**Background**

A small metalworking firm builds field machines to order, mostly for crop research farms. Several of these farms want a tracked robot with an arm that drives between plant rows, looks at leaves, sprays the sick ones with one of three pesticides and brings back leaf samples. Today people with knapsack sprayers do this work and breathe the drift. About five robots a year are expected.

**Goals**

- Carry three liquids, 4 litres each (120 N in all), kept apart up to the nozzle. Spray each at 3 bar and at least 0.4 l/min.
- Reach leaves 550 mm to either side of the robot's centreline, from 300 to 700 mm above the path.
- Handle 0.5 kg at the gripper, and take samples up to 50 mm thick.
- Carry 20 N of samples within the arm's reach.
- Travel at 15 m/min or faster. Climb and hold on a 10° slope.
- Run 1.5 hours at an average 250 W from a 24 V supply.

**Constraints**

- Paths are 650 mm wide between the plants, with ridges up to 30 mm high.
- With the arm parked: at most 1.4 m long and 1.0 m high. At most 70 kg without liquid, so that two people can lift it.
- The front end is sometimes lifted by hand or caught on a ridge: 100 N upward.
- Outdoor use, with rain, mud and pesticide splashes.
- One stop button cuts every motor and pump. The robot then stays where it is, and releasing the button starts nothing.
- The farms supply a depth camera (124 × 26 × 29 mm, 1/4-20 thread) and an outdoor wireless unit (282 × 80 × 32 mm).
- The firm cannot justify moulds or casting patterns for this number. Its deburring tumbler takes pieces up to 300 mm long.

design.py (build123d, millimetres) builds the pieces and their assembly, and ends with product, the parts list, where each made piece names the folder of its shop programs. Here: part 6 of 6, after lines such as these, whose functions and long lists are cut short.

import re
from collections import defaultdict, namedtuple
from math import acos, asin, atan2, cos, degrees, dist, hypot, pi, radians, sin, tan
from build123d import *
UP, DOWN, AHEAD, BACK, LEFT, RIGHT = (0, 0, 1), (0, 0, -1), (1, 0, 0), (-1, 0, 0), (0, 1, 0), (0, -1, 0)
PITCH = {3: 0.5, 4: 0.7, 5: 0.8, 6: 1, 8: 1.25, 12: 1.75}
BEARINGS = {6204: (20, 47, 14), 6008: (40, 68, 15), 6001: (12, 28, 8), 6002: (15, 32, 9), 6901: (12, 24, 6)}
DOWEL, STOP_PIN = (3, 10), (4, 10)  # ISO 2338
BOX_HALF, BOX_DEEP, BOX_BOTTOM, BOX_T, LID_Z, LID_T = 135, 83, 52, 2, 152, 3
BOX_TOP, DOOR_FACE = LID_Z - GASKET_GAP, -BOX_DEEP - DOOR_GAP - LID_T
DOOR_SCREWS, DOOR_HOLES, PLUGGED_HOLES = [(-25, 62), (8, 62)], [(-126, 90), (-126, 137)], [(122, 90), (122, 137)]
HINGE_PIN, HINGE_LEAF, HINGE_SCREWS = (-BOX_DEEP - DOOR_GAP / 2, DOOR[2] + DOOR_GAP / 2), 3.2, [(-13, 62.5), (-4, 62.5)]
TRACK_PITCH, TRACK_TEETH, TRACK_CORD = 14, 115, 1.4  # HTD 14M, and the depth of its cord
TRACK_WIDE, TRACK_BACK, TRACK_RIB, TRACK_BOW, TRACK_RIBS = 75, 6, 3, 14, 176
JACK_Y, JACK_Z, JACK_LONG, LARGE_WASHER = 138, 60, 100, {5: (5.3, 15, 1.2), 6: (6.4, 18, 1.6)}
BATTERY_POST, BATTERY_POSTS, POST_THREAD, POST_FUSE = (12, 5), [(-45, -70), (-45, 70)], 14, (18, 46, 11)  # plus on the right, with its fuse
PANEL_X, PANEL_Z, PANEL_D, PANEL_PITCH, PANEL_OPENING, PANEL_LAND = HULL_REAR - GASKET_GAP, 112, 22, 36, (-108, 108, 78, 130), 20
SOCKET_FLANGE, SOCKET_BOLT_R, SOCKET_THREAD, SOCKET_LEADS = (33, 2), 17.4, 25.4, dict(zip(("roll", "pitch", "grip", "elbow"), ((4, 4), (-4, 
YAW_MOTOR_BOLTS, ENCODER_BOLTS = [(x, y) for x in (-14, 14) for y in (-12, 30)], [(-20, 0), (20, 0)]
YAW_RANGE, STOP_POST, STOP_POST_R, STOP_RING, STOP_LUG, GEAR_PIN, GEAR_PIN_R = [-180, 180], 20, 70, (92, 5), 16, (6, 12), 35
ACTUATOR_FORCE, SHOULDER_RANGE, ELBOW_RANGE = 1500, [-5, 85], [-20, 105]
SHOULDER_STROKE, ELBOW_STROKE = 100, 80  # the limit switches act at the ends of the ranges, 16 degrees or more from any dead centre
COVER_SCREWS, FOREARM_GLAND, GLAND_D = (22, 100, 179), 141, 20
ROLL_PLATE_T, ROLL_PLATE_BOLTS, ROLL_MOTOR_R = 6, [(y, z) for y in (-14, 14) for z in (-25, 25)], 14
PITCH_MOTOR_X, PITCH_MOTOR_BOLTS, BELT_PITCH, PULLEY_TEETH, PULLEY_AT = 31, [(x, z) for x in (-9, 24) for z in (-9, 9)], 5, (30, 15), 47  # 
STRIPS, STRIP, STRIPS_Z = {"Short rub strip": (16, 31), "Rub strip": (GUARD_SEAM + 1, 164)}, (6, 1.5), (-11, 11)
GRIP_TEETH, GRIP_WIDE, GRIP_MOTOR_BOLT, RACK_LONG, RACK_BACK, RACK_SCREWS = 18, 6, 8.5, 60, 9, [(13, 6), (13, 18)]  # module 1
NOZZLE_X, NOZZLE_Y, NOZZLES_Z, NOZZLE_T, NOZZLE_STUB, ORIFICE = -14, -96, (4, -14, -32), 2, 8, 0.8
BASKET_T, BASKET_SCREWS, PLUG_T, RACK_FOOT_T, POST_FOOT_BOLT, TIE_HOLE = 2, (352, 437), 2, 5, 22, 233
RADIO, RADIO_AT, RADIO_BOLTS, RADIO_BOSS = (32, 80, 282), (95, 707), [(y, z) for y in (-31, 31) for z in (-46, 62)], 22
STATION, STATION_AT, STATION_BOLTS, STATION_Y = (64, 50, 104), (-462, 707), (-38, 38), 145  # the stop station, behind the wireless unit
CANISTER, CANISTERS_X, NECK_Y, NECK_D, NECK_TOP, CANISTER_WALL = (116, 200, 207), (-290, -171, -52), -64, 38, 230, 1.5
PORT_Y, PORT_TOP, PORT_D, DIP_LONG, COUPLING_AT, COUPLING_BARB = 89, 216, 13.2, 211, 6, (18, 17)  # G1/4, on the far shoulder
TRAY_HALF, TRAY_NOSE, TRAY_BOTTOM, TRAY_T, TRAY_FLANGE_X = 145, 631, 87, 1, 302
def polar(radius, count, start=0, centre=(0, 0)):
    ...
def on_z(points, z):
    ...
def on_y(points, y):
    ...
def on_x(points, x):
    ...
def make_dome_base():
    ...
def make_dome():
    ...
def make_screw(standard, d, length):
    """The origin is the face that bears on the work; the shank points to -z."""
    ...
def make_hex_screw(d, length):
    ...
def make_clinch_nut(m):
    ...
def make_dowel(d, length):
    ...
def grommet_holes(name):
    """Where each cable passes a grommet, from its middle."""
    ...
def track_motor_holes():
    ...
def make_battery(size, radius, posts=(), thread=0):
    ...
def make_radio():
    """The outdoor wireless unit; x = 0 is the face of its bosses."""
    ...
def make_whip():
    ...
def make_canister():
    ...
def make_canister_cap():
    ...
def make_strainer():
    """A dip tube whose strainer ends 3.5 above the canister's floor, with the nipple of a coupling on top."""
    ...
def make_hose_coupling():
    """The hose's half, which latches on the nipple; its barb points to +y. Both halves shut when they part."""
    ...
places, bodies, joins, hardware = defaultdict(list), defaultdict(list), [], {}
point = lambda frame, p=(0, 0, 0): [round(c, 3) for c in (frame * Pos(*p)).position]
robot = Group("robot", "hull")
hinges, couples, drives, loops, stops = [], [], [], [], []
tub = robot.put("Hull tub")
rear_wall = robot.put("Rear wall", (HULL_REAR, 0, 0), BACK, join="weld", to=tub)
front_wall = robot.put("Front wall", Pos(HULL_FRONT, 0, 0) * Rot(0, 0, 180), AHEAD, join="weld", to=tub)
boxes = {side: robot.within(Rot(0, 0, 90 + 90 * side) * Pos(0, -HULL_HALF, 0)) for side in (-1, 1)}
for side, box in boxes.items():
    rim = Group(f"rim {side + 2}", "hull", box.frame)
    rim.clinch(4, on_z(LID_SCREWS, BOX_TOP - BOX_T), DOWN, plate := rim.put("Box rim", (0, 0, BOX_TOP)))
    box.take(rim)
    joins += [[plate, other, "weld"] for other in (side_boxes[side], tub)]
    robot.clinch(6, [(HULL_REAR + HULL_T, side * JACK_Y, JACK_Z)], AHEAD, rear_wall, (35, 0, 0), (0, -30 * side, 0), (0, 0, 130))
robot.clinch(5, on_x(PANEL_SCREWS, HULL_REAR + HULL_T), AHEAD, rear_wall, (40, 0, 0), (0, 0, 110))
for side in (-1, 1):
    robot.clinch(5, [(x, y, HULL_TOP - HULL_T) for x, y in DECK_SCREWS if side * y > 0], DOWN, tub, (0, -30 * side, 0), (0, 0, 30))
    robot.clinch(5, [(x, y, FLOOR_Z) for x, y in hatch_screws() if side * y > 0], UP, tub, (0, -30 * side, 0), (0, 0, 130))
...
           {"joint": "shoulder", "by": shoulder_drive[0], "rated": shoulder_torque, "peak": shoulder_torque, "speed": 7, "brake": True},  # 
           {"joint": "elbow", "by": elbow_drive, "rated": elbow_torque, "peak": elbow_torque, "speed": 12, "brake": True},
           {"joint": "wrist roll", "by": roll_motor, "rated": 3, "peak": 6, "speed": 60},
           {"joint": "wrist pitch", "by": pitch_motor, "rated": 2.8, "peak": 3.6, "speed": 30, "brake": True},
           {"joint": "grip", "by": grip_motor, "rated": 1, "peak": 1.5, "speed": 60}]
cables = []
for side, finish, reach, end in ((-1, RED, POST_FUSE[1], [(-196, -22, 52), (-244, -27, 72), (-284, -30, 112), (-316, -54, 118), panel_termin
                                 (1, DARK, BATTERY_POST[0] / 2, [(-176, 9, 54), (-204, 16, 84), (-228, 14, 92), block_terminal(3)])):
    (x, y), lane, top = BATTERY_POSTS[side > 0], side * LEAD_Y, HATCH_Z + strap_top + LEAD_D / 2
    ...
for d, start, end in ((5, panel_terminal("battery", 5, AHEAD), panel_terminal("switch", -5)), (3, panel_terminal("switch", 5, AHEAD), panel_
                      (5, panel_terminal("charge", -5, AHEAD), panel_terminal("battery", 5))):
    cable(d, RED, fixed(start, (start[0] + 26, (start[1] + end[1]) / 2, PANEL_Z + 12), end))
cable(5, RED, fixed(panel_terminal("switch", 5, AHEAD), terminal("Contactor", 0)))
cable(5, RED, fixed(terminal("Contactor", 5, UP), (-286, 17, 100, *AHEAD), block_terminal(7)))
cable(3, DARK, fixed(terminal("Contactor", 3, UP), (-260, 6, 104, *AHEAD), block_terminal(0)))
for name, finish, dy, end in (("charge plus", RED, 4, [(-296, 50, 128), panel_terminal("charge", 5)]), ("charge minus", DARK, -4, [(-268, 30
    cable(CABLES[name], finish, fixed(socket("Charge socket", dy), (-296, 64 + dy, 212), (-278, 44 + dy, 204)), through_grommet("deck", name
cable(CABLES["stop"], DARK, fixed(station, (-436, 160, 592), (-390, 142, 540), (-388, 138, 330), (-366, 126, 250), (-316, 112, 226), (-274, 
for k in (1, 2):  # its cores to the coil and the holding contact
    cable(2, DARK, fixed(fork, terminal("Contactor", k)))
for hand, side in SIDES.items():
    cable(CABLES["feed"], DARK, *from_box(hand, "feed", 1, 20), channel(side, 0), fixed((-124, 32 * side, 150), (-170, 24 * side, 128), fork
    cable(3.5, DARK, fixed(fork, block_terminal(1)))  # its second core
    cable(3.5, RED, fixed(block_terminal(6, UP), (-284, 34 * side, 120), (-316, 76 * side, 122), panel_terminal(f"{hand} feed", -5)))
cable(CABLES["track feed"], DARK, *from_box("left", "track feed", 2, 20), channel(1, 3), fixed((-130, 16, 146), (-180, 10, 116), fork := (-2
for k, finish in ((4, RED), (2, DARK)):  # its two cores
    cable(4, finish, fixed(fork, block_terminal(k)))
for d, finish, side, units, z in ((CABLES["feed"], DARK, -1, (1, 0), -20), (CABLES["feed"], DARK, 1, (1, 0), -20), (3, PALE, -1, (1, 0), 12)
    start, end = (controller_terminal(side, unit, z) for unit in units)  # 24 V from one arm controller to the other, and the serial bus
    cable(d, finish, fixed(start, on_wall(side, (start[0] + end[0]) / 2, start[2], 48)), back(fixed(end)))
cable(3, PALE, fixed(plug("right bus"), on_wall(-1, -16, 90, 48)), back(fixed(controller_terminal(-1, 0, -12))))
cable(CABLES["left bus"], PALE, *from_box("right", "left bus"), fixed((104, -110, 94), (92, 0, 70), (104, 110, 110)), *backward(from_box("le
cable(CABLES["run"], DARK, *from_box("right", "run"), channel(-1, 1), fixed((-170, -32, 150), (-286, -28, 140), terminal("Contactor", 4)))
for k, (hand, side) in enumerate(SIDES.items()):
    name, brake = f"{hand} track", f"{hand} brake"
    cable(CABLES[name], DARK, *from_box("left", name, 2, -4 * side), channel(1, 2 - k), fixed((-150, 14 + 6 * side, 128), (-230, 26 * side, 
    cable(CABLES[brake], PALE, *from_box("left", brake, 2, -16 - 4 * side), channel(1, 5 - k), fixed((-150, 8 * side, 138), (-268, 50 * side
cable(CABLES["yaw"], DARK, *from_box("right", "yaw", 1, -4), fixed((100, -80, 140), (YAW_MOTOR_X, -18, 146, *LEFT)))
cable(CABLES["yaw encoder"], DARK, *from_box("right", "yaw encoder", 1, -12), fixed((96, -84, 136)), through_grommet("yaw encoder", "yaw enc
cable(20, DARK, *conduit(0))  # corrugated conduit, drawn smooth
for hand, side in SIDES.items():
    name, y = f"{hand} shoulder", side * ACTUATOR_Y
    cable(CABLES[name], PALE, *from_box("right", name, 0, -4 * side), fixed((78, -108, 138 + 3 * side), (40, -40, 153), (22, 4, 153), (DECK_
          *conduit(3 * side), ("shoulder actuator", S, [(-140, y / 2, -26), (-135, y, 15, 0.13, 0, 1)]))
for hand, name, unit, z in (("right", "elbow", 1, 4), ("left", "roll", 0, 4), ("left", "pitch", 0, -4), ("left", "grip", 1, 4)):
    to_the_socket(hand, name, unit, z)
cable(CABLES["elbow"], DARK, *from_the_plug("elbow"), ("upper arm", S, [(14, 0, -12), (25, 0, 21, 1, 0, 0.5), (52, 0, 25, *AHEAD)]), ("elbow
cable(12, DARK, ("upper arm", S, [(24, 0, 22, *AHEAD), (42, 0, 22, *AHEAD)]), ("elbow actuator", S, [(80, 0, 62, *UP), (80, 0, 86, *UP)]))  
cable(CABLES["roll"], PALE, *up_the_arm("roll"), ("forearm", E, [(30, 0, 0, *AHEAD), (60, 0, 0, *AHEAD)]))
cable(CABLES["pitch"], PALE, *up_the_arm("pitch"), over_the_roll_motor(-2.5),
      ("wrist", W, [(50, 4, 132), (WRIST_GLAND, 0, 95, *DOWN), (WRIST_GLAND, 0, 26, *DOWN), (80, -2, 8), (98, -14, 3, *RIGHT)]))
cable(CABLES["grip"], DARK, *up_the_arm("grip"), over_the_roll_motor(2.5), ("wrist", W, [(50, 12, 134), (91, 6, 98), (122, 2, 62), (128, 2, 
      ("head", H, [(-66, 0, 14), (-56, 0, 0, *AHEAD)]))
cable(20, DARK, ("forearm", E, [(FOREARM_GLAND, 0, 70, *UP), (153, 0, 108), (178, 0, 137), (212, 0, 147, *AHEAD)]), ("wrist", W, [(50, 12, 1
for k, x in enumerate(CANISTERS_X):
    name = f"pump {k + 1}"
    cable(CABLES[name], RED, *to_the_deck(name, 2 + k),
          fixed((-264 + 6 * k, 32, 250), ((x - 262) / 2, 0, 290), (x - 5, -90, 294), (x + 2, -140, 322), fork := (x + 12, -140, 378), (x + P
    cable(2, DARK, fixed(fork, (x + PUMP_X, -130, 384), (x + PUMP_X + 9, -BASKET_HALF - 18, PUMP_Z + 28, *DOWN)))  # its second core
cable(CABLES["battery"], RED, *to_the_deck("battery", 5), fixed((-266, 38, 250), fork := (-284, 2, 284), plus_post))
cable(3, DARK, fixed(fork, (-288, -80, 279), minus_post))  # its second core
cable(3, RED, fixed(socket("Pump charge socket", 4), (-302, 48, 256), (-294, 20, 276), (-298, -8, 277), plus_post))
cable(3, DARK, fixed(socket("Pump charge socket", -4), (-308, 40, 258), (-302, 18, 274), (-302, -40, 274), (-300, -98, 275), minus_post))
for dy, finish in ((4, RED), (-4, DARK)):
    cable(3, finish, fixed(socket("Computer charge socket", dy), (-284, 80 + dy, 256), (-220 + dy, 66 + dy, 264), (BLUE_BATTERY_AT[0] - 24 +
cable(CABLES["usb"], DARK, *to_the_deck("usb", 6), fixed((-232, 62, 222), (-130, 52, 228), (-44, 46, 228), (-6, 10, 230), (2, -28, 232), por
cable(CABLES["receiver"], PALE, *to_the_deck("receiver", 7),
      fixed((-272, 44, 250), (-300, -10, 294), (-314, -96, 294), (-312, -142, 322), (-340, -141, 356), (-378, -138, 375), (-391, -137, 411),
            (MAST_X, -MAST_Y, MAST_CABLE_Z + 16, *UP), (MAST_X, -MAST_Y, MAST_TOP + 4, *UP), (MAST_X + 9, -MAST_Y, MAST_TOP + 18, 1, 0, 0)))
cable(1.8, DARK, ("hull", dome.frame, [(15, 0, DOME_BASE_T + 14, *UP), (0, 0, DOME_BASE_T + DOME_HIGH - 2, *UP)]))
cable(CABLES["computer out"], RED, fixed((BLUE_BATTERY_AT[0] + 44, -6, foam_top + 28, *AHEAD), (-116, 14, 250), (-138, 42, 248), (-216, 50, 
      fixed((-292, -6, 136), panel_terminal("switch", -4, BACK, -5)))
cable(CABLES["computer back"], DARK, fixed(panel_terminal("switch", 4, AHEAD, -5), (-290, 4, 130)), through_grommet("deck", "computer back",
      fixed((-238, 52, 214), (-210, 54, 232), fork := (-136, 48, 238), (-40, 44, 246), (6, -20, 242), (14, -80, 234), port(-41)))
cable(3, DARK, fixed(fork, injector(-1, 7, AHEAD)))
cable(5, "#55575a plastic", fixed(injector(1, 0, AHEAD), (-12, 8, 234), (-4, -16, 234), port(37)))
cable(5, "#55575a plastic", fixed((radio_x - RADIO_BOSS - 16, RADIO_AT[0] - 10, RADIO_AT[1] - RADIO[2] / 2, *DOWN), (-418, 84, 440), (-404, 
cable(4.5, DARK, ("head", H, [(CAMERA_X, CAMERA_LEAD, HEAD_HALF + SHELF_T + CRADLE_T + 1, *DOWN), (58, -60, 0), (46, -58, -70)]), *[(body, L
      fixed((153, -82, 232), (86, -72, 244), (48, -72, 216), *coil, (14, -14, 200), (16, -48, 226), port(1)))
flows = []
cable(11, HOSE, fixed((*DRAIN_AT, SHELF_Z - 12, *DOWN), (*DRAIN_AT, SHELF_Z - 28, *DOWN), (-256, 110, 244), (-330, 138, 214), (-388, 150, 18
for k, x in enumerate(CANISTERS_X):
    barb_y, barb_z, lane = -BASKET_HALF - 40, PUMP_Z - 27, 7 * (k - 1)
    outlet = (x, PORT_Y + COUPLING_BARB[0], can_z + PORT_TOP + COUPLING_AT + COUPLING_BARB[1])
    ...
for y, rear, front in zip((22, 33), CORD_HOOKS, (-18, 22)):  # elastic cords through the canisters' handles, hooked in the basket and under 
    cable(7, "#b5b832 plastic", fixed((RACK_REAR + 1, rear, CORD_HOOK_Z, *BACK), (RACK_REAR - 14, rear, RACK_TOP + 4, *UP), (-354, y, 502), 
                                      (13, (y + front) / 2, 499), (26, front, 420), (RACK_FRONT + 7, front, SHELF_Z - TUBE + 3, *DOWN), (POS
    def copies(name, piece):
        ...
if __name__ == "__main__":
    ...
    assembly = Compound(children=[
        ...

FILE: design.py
        *copies("Radio", make_radio()),  # Radio
        *copies("Dome base", make_dome_base()),  # Dome base
        *copies("Receiver", make_battery((40, 22, 14), 2)),  # Receiver
        *copies("Dome", make_dome()),  # Dome
        *copies("Whip", make_whip()),  # Whip
        *copies("Canister", make_canister()),  # Canister
        *copies("Strainer", make_strainer()),  # Strainer
        *copies("Hose coupling", make_hose_coupling()),  # Hose coupling
        *copies("Canister cap", make_canister_cap()),  # Canister cap
        *copies("Button screw M3x10", make_screw("ISO7380", 3, 10)),  # Button screw M3x10
        *copies("Button screw M3x12", make_screw("ISO7380", 3, 12)),  # Button screw M3x12
        *copies("Button screw M3x4", make_screw("ISO7380", 3, 4)),  # Button screw M3x4
        *copies("Button screw M3x5", make_screw("ISO7380", 3, 5)),  # Button screw M3x5
        *copies("Button screw M3x6", make_screw("ISO7380", 3, 6)),  # Button screw M3x6
        *copies("Button screw M3x8", make_screw("ISO7380", 3, 8)),  # Button screw M3x8
        *copies("Button screw M4x10", make_screw("ISO7380", 4, 10)),  # Button screw M4x10
        *copies("Button screw M4x12", make_screw("ISO7380", 4, 12)),  # Button screw M4x12
        *copies("Button screw M4x6", make_screw("ISO7380", 4, 6)),  # Button screw M4x6
        *copies("Button screw M5x10", make_screw("ISO7380", 5, 10)),  # Button screw M5x10
        *copies("Button screw M5x30", make_screw("ISO7380", 5, 30)),  # Button screw M5x30
        *copies("Button screw M5x8", make_screw("ISO7380", 5, 8)),  # Button screw M5x8
        *copies("Button screw M6x12", make_screw("ISO7380", 6, 12)),  # Button screw M6x12
        *copies("Cap screw M3x16", make_screw("ISO4762", 3, 16)),  # Cap screw M3x16
        *copies("Cap screw M3x8", make_screw("ISO4762", 3, 8)),  # Cap screw M3x8
        *copies("Cap screw M4x10", make_screw("ISO4762", 4, 10)),  # Cap screw M4x10
        *copies("Cap screw M4x12", make_screw("ISO4762", 4, 12)),  # Cap screw M4x12
        *copies("Cap screw M4x20", make_screw("ISO4762", 4, 20)),  # Cap screw M4x20
        *copies("Cap screw M4x35", make_screw("ISO4762", 4, 35)),  # Cap screw M4x35
        *copies("Cap screw M4x8", make_screw("ISO4762", 4, 8)),  # Cap screw M4x8
        *copies("Cap screw M5x16", make_screw("ISO4762", 5, 16)),  # Cap screw M5x16
        *copies("Cap screw M5x20", make_screw("ISO4762", 5, 20)),  # Cap screw M5x20
        *copies("Cap screw M6x16", make_screw("ISO4762", 6, 16)),  # Cap screw M6x16
        *copies("Cap screw M6x20", make_screw("ISO4762", 6, 20)),  # Cap screw M6x20
        *copies("Cap screw M6x55", make_screw("ISO4762", 6, 55)),  # Cap screw M6x55
        *copies("Clinch nut M3", make_clinch_nut(3)),  # Clinch nut M3
        *copies("Clinch nut M4", make_clinch_nut(4)),  # Clinch nut M4
        *copies("Clinch nut M5", make_clinch_nut(5)),  # Clinch nut M5
        *copies("Clinch nut M6", make_clinch_nut(6)),  # Clinch nut M6
        *copies("Dowel 3x10", make_dowel(*DOWEL)),  # Dowel 3x10
        *copies("Stop pin 4x10", make_dowel(*STOP_PIN)),  # Stop pin 4x10
        *copies("Stop pin 6x12", make_dowel(*GEAR_PIN)),  # Stop pin 6x12
        *copies("Hex screw M6x16", make_hex_screw(6, 16)),  # Hex screw M6x16
        *copies("Hex screw M6x100", make_hex_screw(6, JACK_LONG)),  # Hex screw M6x100
        *copies("Set screw M3x16", make_screw("ISO4026", 3, 16)),  # Set screw M3x16
        *copies("Set screw M3x4", make_screw("ISO4026", 3, 4)),  # Set screw M3x4
        *copies("Set screw M3x5", make_screw("ISO4026", 3, 5)),  # Set screw M3x5
        *copies("Set screw M3x6", make_screw("ISO4026", 3, 6)),  # Set screw M3x6
        *copies("Set screw M4x6", make_screw("ISO4026", 4, 6)),  # Set screw M4x6
        *copies("Set screw M5x5", make_screw("ISO4026", 5, 5)),  # Set screw M5x5
        *copies("Sunk screw M3x10", make_screw("ISO10642", 3, 10)),  # Sunk screw M3x10
        *copies("Sunk screw M3x12", make_screw("ISO10642", 3, 12)),  # Sunk screw M3x12
        *copies("Sunk screw M3x8", make_screw("ISO10642", 3, 8)),  # Sunk screw M3x8
        *copies("Sunk screw M4x10", make_screw("ISO10642", 4, 10)),  # Sunk screw M4x10
        *copies("Sunk screw M4x12", make_screw("ISO10642", 4, 12)),  # Sunk screw M4x12
        *copies("Sunk screw M4x16", make_screw("ISO10642", 4, 16)),  # Sunk screw M4x16
        *copies("Sunk screw M5x12", make_screw("ISO10642", 5, 12)),  # Sunk screw M5x12
        *copies("Sunk screw M5x16", make_screw("ISO10642", 5, 16)),  # Sunk screw M5x16
        *copies("Tapping screw 2.9x13", make_screw("TAPPING", 2.9, 13)),  # Tapping screw 2.9x13
        *copies("Tapping screw 2.9x9.5", make_screw("TAPPING", 2.9, 9.5)),  # Tapping screw 2.9x9.5
    ])

    def thread(d, pitch, start, end, male=False):
        return {"male": male, "d": d, "pitch": pitch, "from": list(start), "to": list(end)}

    def tapped(m, points, along, depth):
        return [thread(m, PITCH[m], at, [c + depth * u for c, u in zip(at, along)]) for at in points]

    def bought(name, finish, material, grams, threads=None, **more):
        return {"bought": name, "finish": finish, "material": material, "grams": grams, **({"threads": threads} if threads else {}), **more}

    def pair(fixed, moving, name, finish, grams, threads=None):
        return {fixed: bought(name, finish, "steel", grams[0], threads), moving: bought(name, "stainless steel", "steel", grams[1])}

    BLACK, GREY = "#1b1c20 paint", "#7d8079 paint"
    MADE = {
        ("aluminium 5052-H32", BLACK): ["Hull tub", "Rear wall", "Front wall", "Deck", "Hatch", "Switch panel", "Side box", "Box rim", "Box lid", "Box door", "Basket", "Basket back", "Basket lip", "Corner plate", "Radio plate", "Post foot", "Rack stay", "Stay foot",
                                        "Elbow cover", "Forearm cover", "Forearm floor", "Wrist cover", "Wrist floor"],
        ("aluminium 5052-H32", "aluminium"): ["Battery strap", "Pitch motor plate", "Camera shelf", "Post plate"],
        ("aluminium 6063-T6", BLACK): ["Front post", "Rear post", "Top rail", "Cross member", "Mast"],
        ("aluminium 6061-T6", BLACK): ["Wheel", "Flange ring", "Axle housing", "Yaw housing", "Turret foot", "Turret bar", "Right cheek", "Left cheek", "Pivot cap", "Right arm plate", "Left arm plate",
                                       "Arm tie", "Middle lug", "Elbow clevis", "Right forearm plate", "Left forearm plate", "Bulkhead", "Wrist wall", "Right wrist plate", "Left wrist plate",
                                       "Right head cheek", "Left head cheek", "Gripper body", "Flag plate", "Drain spout"],
        ("aluminium 6061-T6", "aluminium"): ["Nut plate", "Roll motor plate", "Post bar", "Stop ring", "Stop post", "Pulley spacer", "Roll spacer"],
        ("mild steel S235", "zinc steel"): ["Motor bracket", "Left motor bracket"],
        ("aluminium 7075-T6", "aluminium"): ["Yaw gear"],
        ("steel C45", "zinc steel"): ["Axle shaft", "Yaw spindle"],
        ("steel C45", "blackened steel"): ["Yaw pinion"],
        ("free-cutting steel 11SMnPb30", "zinc steel"): ["Axle spacer", "Yaw spacer"],
        ("stainless steel 303", "stainless steel"): ["Right shoulder pin", "Left shoulder pin", "Right elbow pin", "Left elbow pin", "Pivot pin", "Roll shaft", "Pitch shaft", "Finger rack"],
        ("stainless steel 420", "stainless steel"): ["Rod pin"],
        ("stainless steel 304", "stainless steel"): ["Tray floor", "Tray wall", "Tray cleat", "Nozzle bracket", "Lead clip"],
        ("PA12", "white plastic"): ["Camera cradle"],
        ("PA12", "black plastic"): ["Dome", "Dome base", "Belt cover", "Turret spacer", "Lug spacer", "Short spacer", "Long spacer"],
        ("PA12", "#45464c plastic"): ["Finger"],
        ("brass C260", "brass"): list(STRIPS),
        ("brass C360", "brass"): ["Grip pinion"],
        ("foam", "black rubber"): ["Deck gasket", "Hatch gasket", "Panel gasket", "Lid gasket", "Door gasket", "Strap pad"],  # closed-cell EPDM
        ("foam", "white plastic"): ["Foam pad"],
        ("FR4", "green plastic"): ["Controller board"],
    }
    pieces = {name: {"folder": name.lower().replace(" ", "_"), "material": material, "finish": finish} for (material, finish), names in MADE.items() for name in names}
    pieces |= {name: {"bought": size, **({"finish": "blackened steel"} if name.startswith(("Sunk", "Button")) else {})} for name, size in hardware.items()}
    pieces |= {f"{ring} ring of {number} bearing": {"bought": f"BEARING {number}"} for number in BEARINGS for ring in ("Inner", "Outer")}
    pieces |= {f"{ring} ring of 6008 bearing": bought("stainless ball bearing S6008-2RS, 40 x 68 x 15", "stainless steel", "stainless steel 420", grams) for ring, grams in (("Outer", 130), ("Inner", 60))}
    pieces |= {
        "Limiter": {"bought": "ISO7089 M6"}, "Axle nut": {"bought": "ISO7040 M12"}, "Jack nut": {"bought": "ISO4032 M6"}, "Standoff": {"bought": "STANDOFF M3x8"}, "E clip": {"bought": "DIN6799 8"},
        "Eye pin": bought("hardened stainless dowel pin ISO 8734 C1, 10 x 85", "stainless steel", "stainless steel 420", 52),
        "Guide rod": bought("ground stainless shaft 6 h6, cut to 124", "stainless steel", "stainless steel 420", 27),
        "Turret pin": bought("grooved clevis pin 10 g6, hardened and tempered, grip 122", "zinc steel", "alloy steel 42CrMo4", 81),
        "Lug pin": bought("grooved clevis pin 10 g6, hardened and tempered, grip 104", "zinc steel", "alloy steel 42CrMo4", 70),
        "Crush sleeve": bought("aluminium spacer 8 x 5.3 x 26", "aluminium", "aluminium", 2),
        "Key": bought("parallel key DIN 6885 A 6 x 6 x 18", "steel", "steel", 5),
        "Circlip": bought("circlip DIN 471 15 x 1", "blackened steel", "spring steel", 1, flexible=True),
        "Pivot circlip": bought("circlip DIN 471 12 x 1", "blackened steel", "spring steel", 0.5, flexible=True),
        "Pulley key": bought("parallel key DIN 6885 A 4 x 4 x 12", "steel", "steel", 1.4),
        **{f"Large washer M{m}": bought(f"large washer ISO 7093 M{m}", "zinc steel", "steel", grams) for m, grams in ((5, 1.5), (6, 2.8))},
        "Flush nut": bought("self-clinching flush nut M3 for 2 mm sheet", "stainless steel", "stainless steel 303", 0.12, tapped(3, [(0, 0, 0)], UP, BASKET_T)),
        "Blanking plug": bought("rubber blanking plug for a 4 mm hole", "black rubber", "rubber EPDM", 0.1),
        "Latch ring": bought("split ring 30 x 1.6, plastic-coated", "red plastic", "steel", 1.2),
        "Lead clamp": bought("nylon saddle clamp for two 5 mm leads", "black plastic", "PA6", 1.3),
        "Encoder grommet": bought("split rubber grommet 6.5 x 5, bore 3", "black rubber", "rubber EPDM", 0.5),
        "Arm socket": bought("26-pole flange socket IP67, 7 A, threaded coupling", "#3d4030 paint", "aluminium", 20, [thread(SOCKET_THREAD, 1.27, (0, 0, 13), (0, 0, 3), True)]),
        "Arm plug": bought("26-pole cable plug IP67, 7 A, threaded coupling and cable grip", "#3d4030 paint", "aluminium", 25, [thread(SOCKET_THREAD, 1.27, (0, 0, 6), (0, 0, 13))]),
        "Shaft seal": bought("rotary shaft seal 28 x 47 x 7 NBR", "black rubber", "rubber NBR", 13),
        **{f"{name.title()} grommet": bought(f"split rubber grommet {size}, pierced for {len(grommet_holes(name))} cables", "black rubber", "rubber EPDM", grams)
           for name, size, grams in (("right", "40 x 3", 10), ("left", "40 x 3", 10), ("deck", "40 x 5", 14))},
        **{name: bought("cable gland M20 x 1.5 with pierced insert", finish, "PA6", 10, [thread(GLAND_D, 1.5, (0, 0, 0), (0, 0, -9), True)])
           for name, finish in (("Gland", "#c9cdd0 plastic"), ("Deck gland", "black plastic"))},
        "Gland nut": bought("gland locknut M20 x 1.5", "#c9cdd0 plastic", "PA6", 2, [thread(GLAND_D, 1.5, (0, 0, 0), (0, 0, 5))]),
        "Panel nut": bought("panel nut M22 x 1", "steel", "steel", 6, [thread(PANEL_D, 1, (0, 0, 0), (0, 0, 4))]),
        "Camera screw": bought("tripod screw 1/4-20 x 10", "stainless steel", "steel", 4, [thread(6.35, 1.27, (0, 0, 0), (0, 0, -10), True)]),
        "Axle washer": bought("thick washer DIN 7349 M12, 13 x 30 x 6", "blackened steel", "steel", 27),
        "Mast grommet": bought("rubber cable sleeve 4 x 7 x 5", "black rubber", "rubber EPDM", 1),
        "Mast plug": bought("ribbed rubber plug for 25 x 2 round tube", "black rubber", "rubber EPDM", 3),
        "Tube plug": bought("ribbed plug for 25 x 25 x 2 tube", "black plastic", "LDPE", 3),
        **{name: bought("over-centre toggle latch, stainless, 55 mm", "stainless steel", "stainless steel 304", grams) for name, grams in (("Latch", 15), ("Latch hook", 7))},
        **{name: bought("flush hinge with 90 degree stop, stainless, 47 mm", "stainless steel", "stainless steel 304", 8, threads)
           for name, threads in (("Hinge leaf", None), ("Hinge wings", tapped(4, on_y(DOOR_SCREWS, DOOR_FACE + LID_T), LEFT, HINGE_LEAF)))},
        "Track": bought(f"timing belt HTD {TRACK_PITCH * TRACK_TEETH}-{TRACK_PITCH}M, cut {TRACK_WIDE} wide, with a ribbed rubber backing", "#5f554d plastic", "rubber NR", 1550),
        "Chain": bought("roller chain ISO 606 06B-1, 40 links", "blackened steel", "steel", 155),
        "Axle sprocket": bought("sprocket 06B 24 teeth, bore 20 with keyway", "blackened steel", "steel", 260),
        "Motor sprocket": bought("sprocket 06B 12 teeth, bore 12 with keyway", "blackened steel", "steel", 75, tapped(5, [(13, 0, -7.5)], BACK, 5.2)),
        "Wrist belt": bought("timing belt T5 410 x 10, polyurethane", "#b89a4a plastic", "TPU", 10),
        "Head pulley": bought("timing pulley T5 30 teeth, bore 12 with keyway", "aluminium", "aluminium", 60, tapped(3, [(0, 11, 16.5)], RIGHT, 5)),
        "Motor pulley": bought("timing pulley T5 15 teeth, bore 6", "aluminium", "aluminium", 17, tapped(3, [(0, 8, 16.5)], RIGHT, 5)),
        **pair("Track motor", "Track motor shaft", "worm gear motor 24 V 120 W, 50:1, 60 rpm, 12 N m, with encoder and 24 V spring-applied brake 0.5 N m", GREY, (2450, 70), [thread(6, 1, *ends) for ends in track_motor_holes()]),
        **pair("Yaw motor", "Yaw motor shaft", "worm gear motor 5840, 24 V 15 W, 15 rpm, 5 N m, keyed double shaft", GREY, (350, 25), tapped(4, on_z(YAW_MOTOR_BOLTS, 0), DOWN, 9)),
        **pair("Shoulder actuator", "Shoulder rod", f"linear actuator 24 V 50 W, {ACTUATOR_FORCE} N, 12 mm/s, stroke {SHOULDER_STROKE}, with potentiometer, limit switches and plug", GREY, (760, 140)),
        **pair("Elbow actuator", "Elbow rod", f"linear actuator 24 V 50 W, {ACTUATOR_FORCE} N, 12 mm/s, stroke {ELBOW_STROKE}, with potentiometer, limit switches and plug", GREY, (750, 130)),
        **pair("Roll motor", "Roll motor shaft", "planetary gear motor 36 mm, 24 V 8 W, 300:1, 3 N m, back-drive torque over 1.2 N m, keyed shaft, with encoder and plug", GREY, (330, 15), tapped(3, on_z(polar(ROLL_MOTOR_R, 4, 45), 0), DOWN, 6)),
        **pair("Pitch motor", "Pitch motor shaft", "worm gear motor 4632, 24 V 5 W, 10 rpm, 1.5 N m, with encoder and plug", GREY, (165, 10), tapped(3, on_z(PITCH_MOTOR_BOLTS, 0), DOWN, 6)),
        **pair("Grip motor", "Grip motor shaft", "gear motor 25 mm, 24 V 3 W, 500:1, 1 N m, with encoder and plug", GREY, (100, 3), tapped(3, on_z(polar(GRIP_MOTOR_BOLT, 2, 90), 0), DOWN, 6)),
        "Yaw encoder": bought("multi-turn magnetic absolute encoder 5 V, hollow shaft 6, with plug", "#3a3b3f paint", "aluminium", 30),

        "Main battery": bought("LiFePO4 battery 24 V 20 Ah with BMS protection and thermistor", "black plastic", "ABS", 4300, tapped(6, on_z(BATTERY_POSTS, post_top), DOWN, POST_THREAD)),
        "Post fuse": bought("battery-post fuse holder with 40 A MIDI fuse and insulating cover, 32 V", "red plastic", "PA6 V0", 25),
        "Pump battery": bought("LiFePO4 battery 12 V 12 Ah with BMS protection, thermistor, 5 A fuse and insulated terminals", "black plastic", "ABS", 1500),
        "Computer battery": bought("lithium-ion pack 12 V 10 Ah with BMS protection, thermistor, 5 A fuse and charging lead", "#1e7fd6 plastic", "PVC", 750),
        "Contactor": bought("DC contactor 24 V coil, 50 A, with two auxiliary contacts", "black plastic", "PBT-GF30 V0", 130),
        "Terminal block": bought("two-pole distribution block 60 A", "#8a8d90 plastic", "PA6 V0", 90),
        "Arm controller": bought("dual DC motor controller 24 V 2 x 7 A, serial, with feedback inputs", "#a8302a paint", "aluminium", 45),
        "Track controller": bought("dual DC motor controller 24 V 2 x 15 A, serial, with encoder inputs and brake outputs", "#a8302a paint", "aluminium", 90),
        **{name: bought(kind, finish, "PA6 V0", 50, [thread(PANEL_D, 1, (0, 0, 0), (0, 0, -14), True)]) for name, kind, finish in (
            ("Fuse holder", "panel fuse holder with 30 A fuse 10 x 38, 22 mm", "black plastic"), ("Branch fuse", "panel fuse holder with 15 A fuse 10 x 38, 22 mm", "black plastic"),
            ("Control fuse", "panel fuse holder with 2 A fuse 10 x 38, 22 mm", "black plastic"), ("Main switch", "two-pole battery isolator switch 32 V 50 A, 22 mm", "black plastic"),
            ("Charge fuse", "panel fuse holder with 10 A fuse 10 x 38, 22 mm", "black plastic"), ("Charge socket", "sealed charging socket 10 A with cap, key A, 22 mm", "black plastic"),
            ("Pump charge socket", "sealed charging socket 5 A with cap, key B, 22 mm", "black plastic"), ("Computer charge socket", "sealed charging socket 5 A with cap, key C, 22 mm", "black plastic"))},
        "Stop button": bought("stop station IP65: latching emergency stop button 1 NC and start button 1 NO", "red plastic", "PC", 210, tapped(4, [(0, 0, z) for z in STATION_BOLTS], LEFT, 9)),
        "PoE injector": bought("passive PoE injector 12 V 1 A", "black plastic", "ABS", 25),
        "Computer": bought("single-board computer 12 V 10 W with heat sink and fan", "#202226 plastic", "FR4", 170),
        "Radio": bought("outdoor wireless unit 12 V 6 W, passive PoE", "white plastic", "ASA", 400, tapped(4, on_x(RADIO_BOLTS, 0), BACK, 10)),
        "Receiver": bought("radio control receiver 2.4 GHz 5 V", "black plastic", "ABS", 15),
        "Whip": bought("whip antenna 2.4 GHz", "stainless steel", "steel", 3),
        "Camera": bought("USB depth camera 5 V 3 W, 124 x 26 x 29", "#d8dadc paint", "aluminium", 116, [thread(6.35, 1.27, (0, 0, 0), (0, 0, 7))]),
        "Canister": bought("HDPE canister 4 litres with G1/4 port", "#eeece6 plastic", "HDPE", 230, [thread(NECK_D, 3, (0, NECK_Y, NECK_TOP), (0, NECK_Y, NECK_TOP - 20), True),
                                                                                                  thread(PORT_D, 1.337, (0, PORT_Y, PORT_TOP), (0, PORT_Y, PORT_TOP - 12))]),
        "Canister cap": bought("vented screw cap 38 mm", "#eeece6 plastic", "PP", 9, [thread(NECK_D, 3, (0, 0, -20), (0, 0, 0))]),
        "Strainer": bought("dip tube G1/4 with foot strainer and valved coupling nipple", "white plastic", "PP", 8, [thread(PORT_D, 1.337, (0, 0, 0), (0, 0, -9), True)]),
        "Hose coupling": bought("valved quick coupling with FKM seal, elbow barb for 6 x 4 hose", "white plastic", "PP", 3),
        "Pump": bought("diaphragm pump 12 V 6 W, 0.5 l/min, self-priming, with internal bypass valve set to 3 bar and compression ports for 6 x 4 hose", "black plastic", "PP", 95),
        "Nozzle body": bought("push-in nozzle holder 6 mm, G1/8, with anti-drip valve", "#2f5fb5 plastic", "acetal (POM)", 4, [thread(9.7, 0.907, (0, 0, 0), (0, 0, 8), True)]),
        "Nozzle seal": bought("flat nozzle seal FKM 4 x 9 x 2.4", "black rubber", "rubber FKM", 0.2),
        "Nozzle tip": bought(f"hollow-cone nozzle tip {ORIFICE} mm, 0.44 l/min at 3 bar, G1/8", "#2f5fb5 plastic", "acetal (POM)", 2, [thread(9.7, 0.907, (0, 0, 0), (0, 0, 8))]),
    }

    product = {
        "name": "Tracked crop-spraying robot with arm",
        "yearly": 5,
        "pieces": pieces,
        "bodies": dict(bodies),
        "joins": joins,
        "joints": hinges,
        "stops": stops,
        "followers": [{"joint": "stop ring", "between": [stop_ring, stop_post], "pushed": True}],
        "loops": loops,
        "couples": couples,
        "drives": drives,
        "rolls": {"along": AHEAD, "wheels": rolling},
        "tools": [{"on": "Gripper body-1", "at": point(H, (70, 0, 0)), "payload_kg": 0.5}],
        "cables": cables,
        "order": robot.steps,
        "carries": [{"on": ["Basket-1"], "newtons": 120}, {"on": ["Tray floor-1"], "newtons": 20}],
        "show": [{"move": {"roll": 250}, "seconds": 1.2},
                 {"move": {"yaw": -55, "shoulder": 35, "elbow": 50, "wrist pitch": 20}, "seconds": 1.4},
                 {"move": {"yaw": -25, "wrist roll": 50, "wrist pitch": -25, "grip": 80}, "seconds": 1.2},
                 {"move": {"grip": -60}, "seconds": 0.5},
                 {"move": {"yaw": 0, "shoulder": 30, "elbow": -5, "wrist roll": 0, "wrist pitch": 40}, "seconds": 1.3},
                 {"move": {"grip": 80}, "seconds": 0.4},
                 {"move": {"shoulder": 0, "elbow": 0, "wrist pitch": 0, "grip": 0}, "seconds": 1}],
        "spec": {"grams": 55000, "volts": 24, "watts": 250, "run_hours": 1.5, "flows": flows,
                 "loads": [{"on": "Tray wall-1", "newtons": 100, "way": UP, "at": [TRAY_NOSE + TRAY_HALF, 0, TRAY_BOTTOM]}]},  # a ridge or a hand under the tray's nose
    }
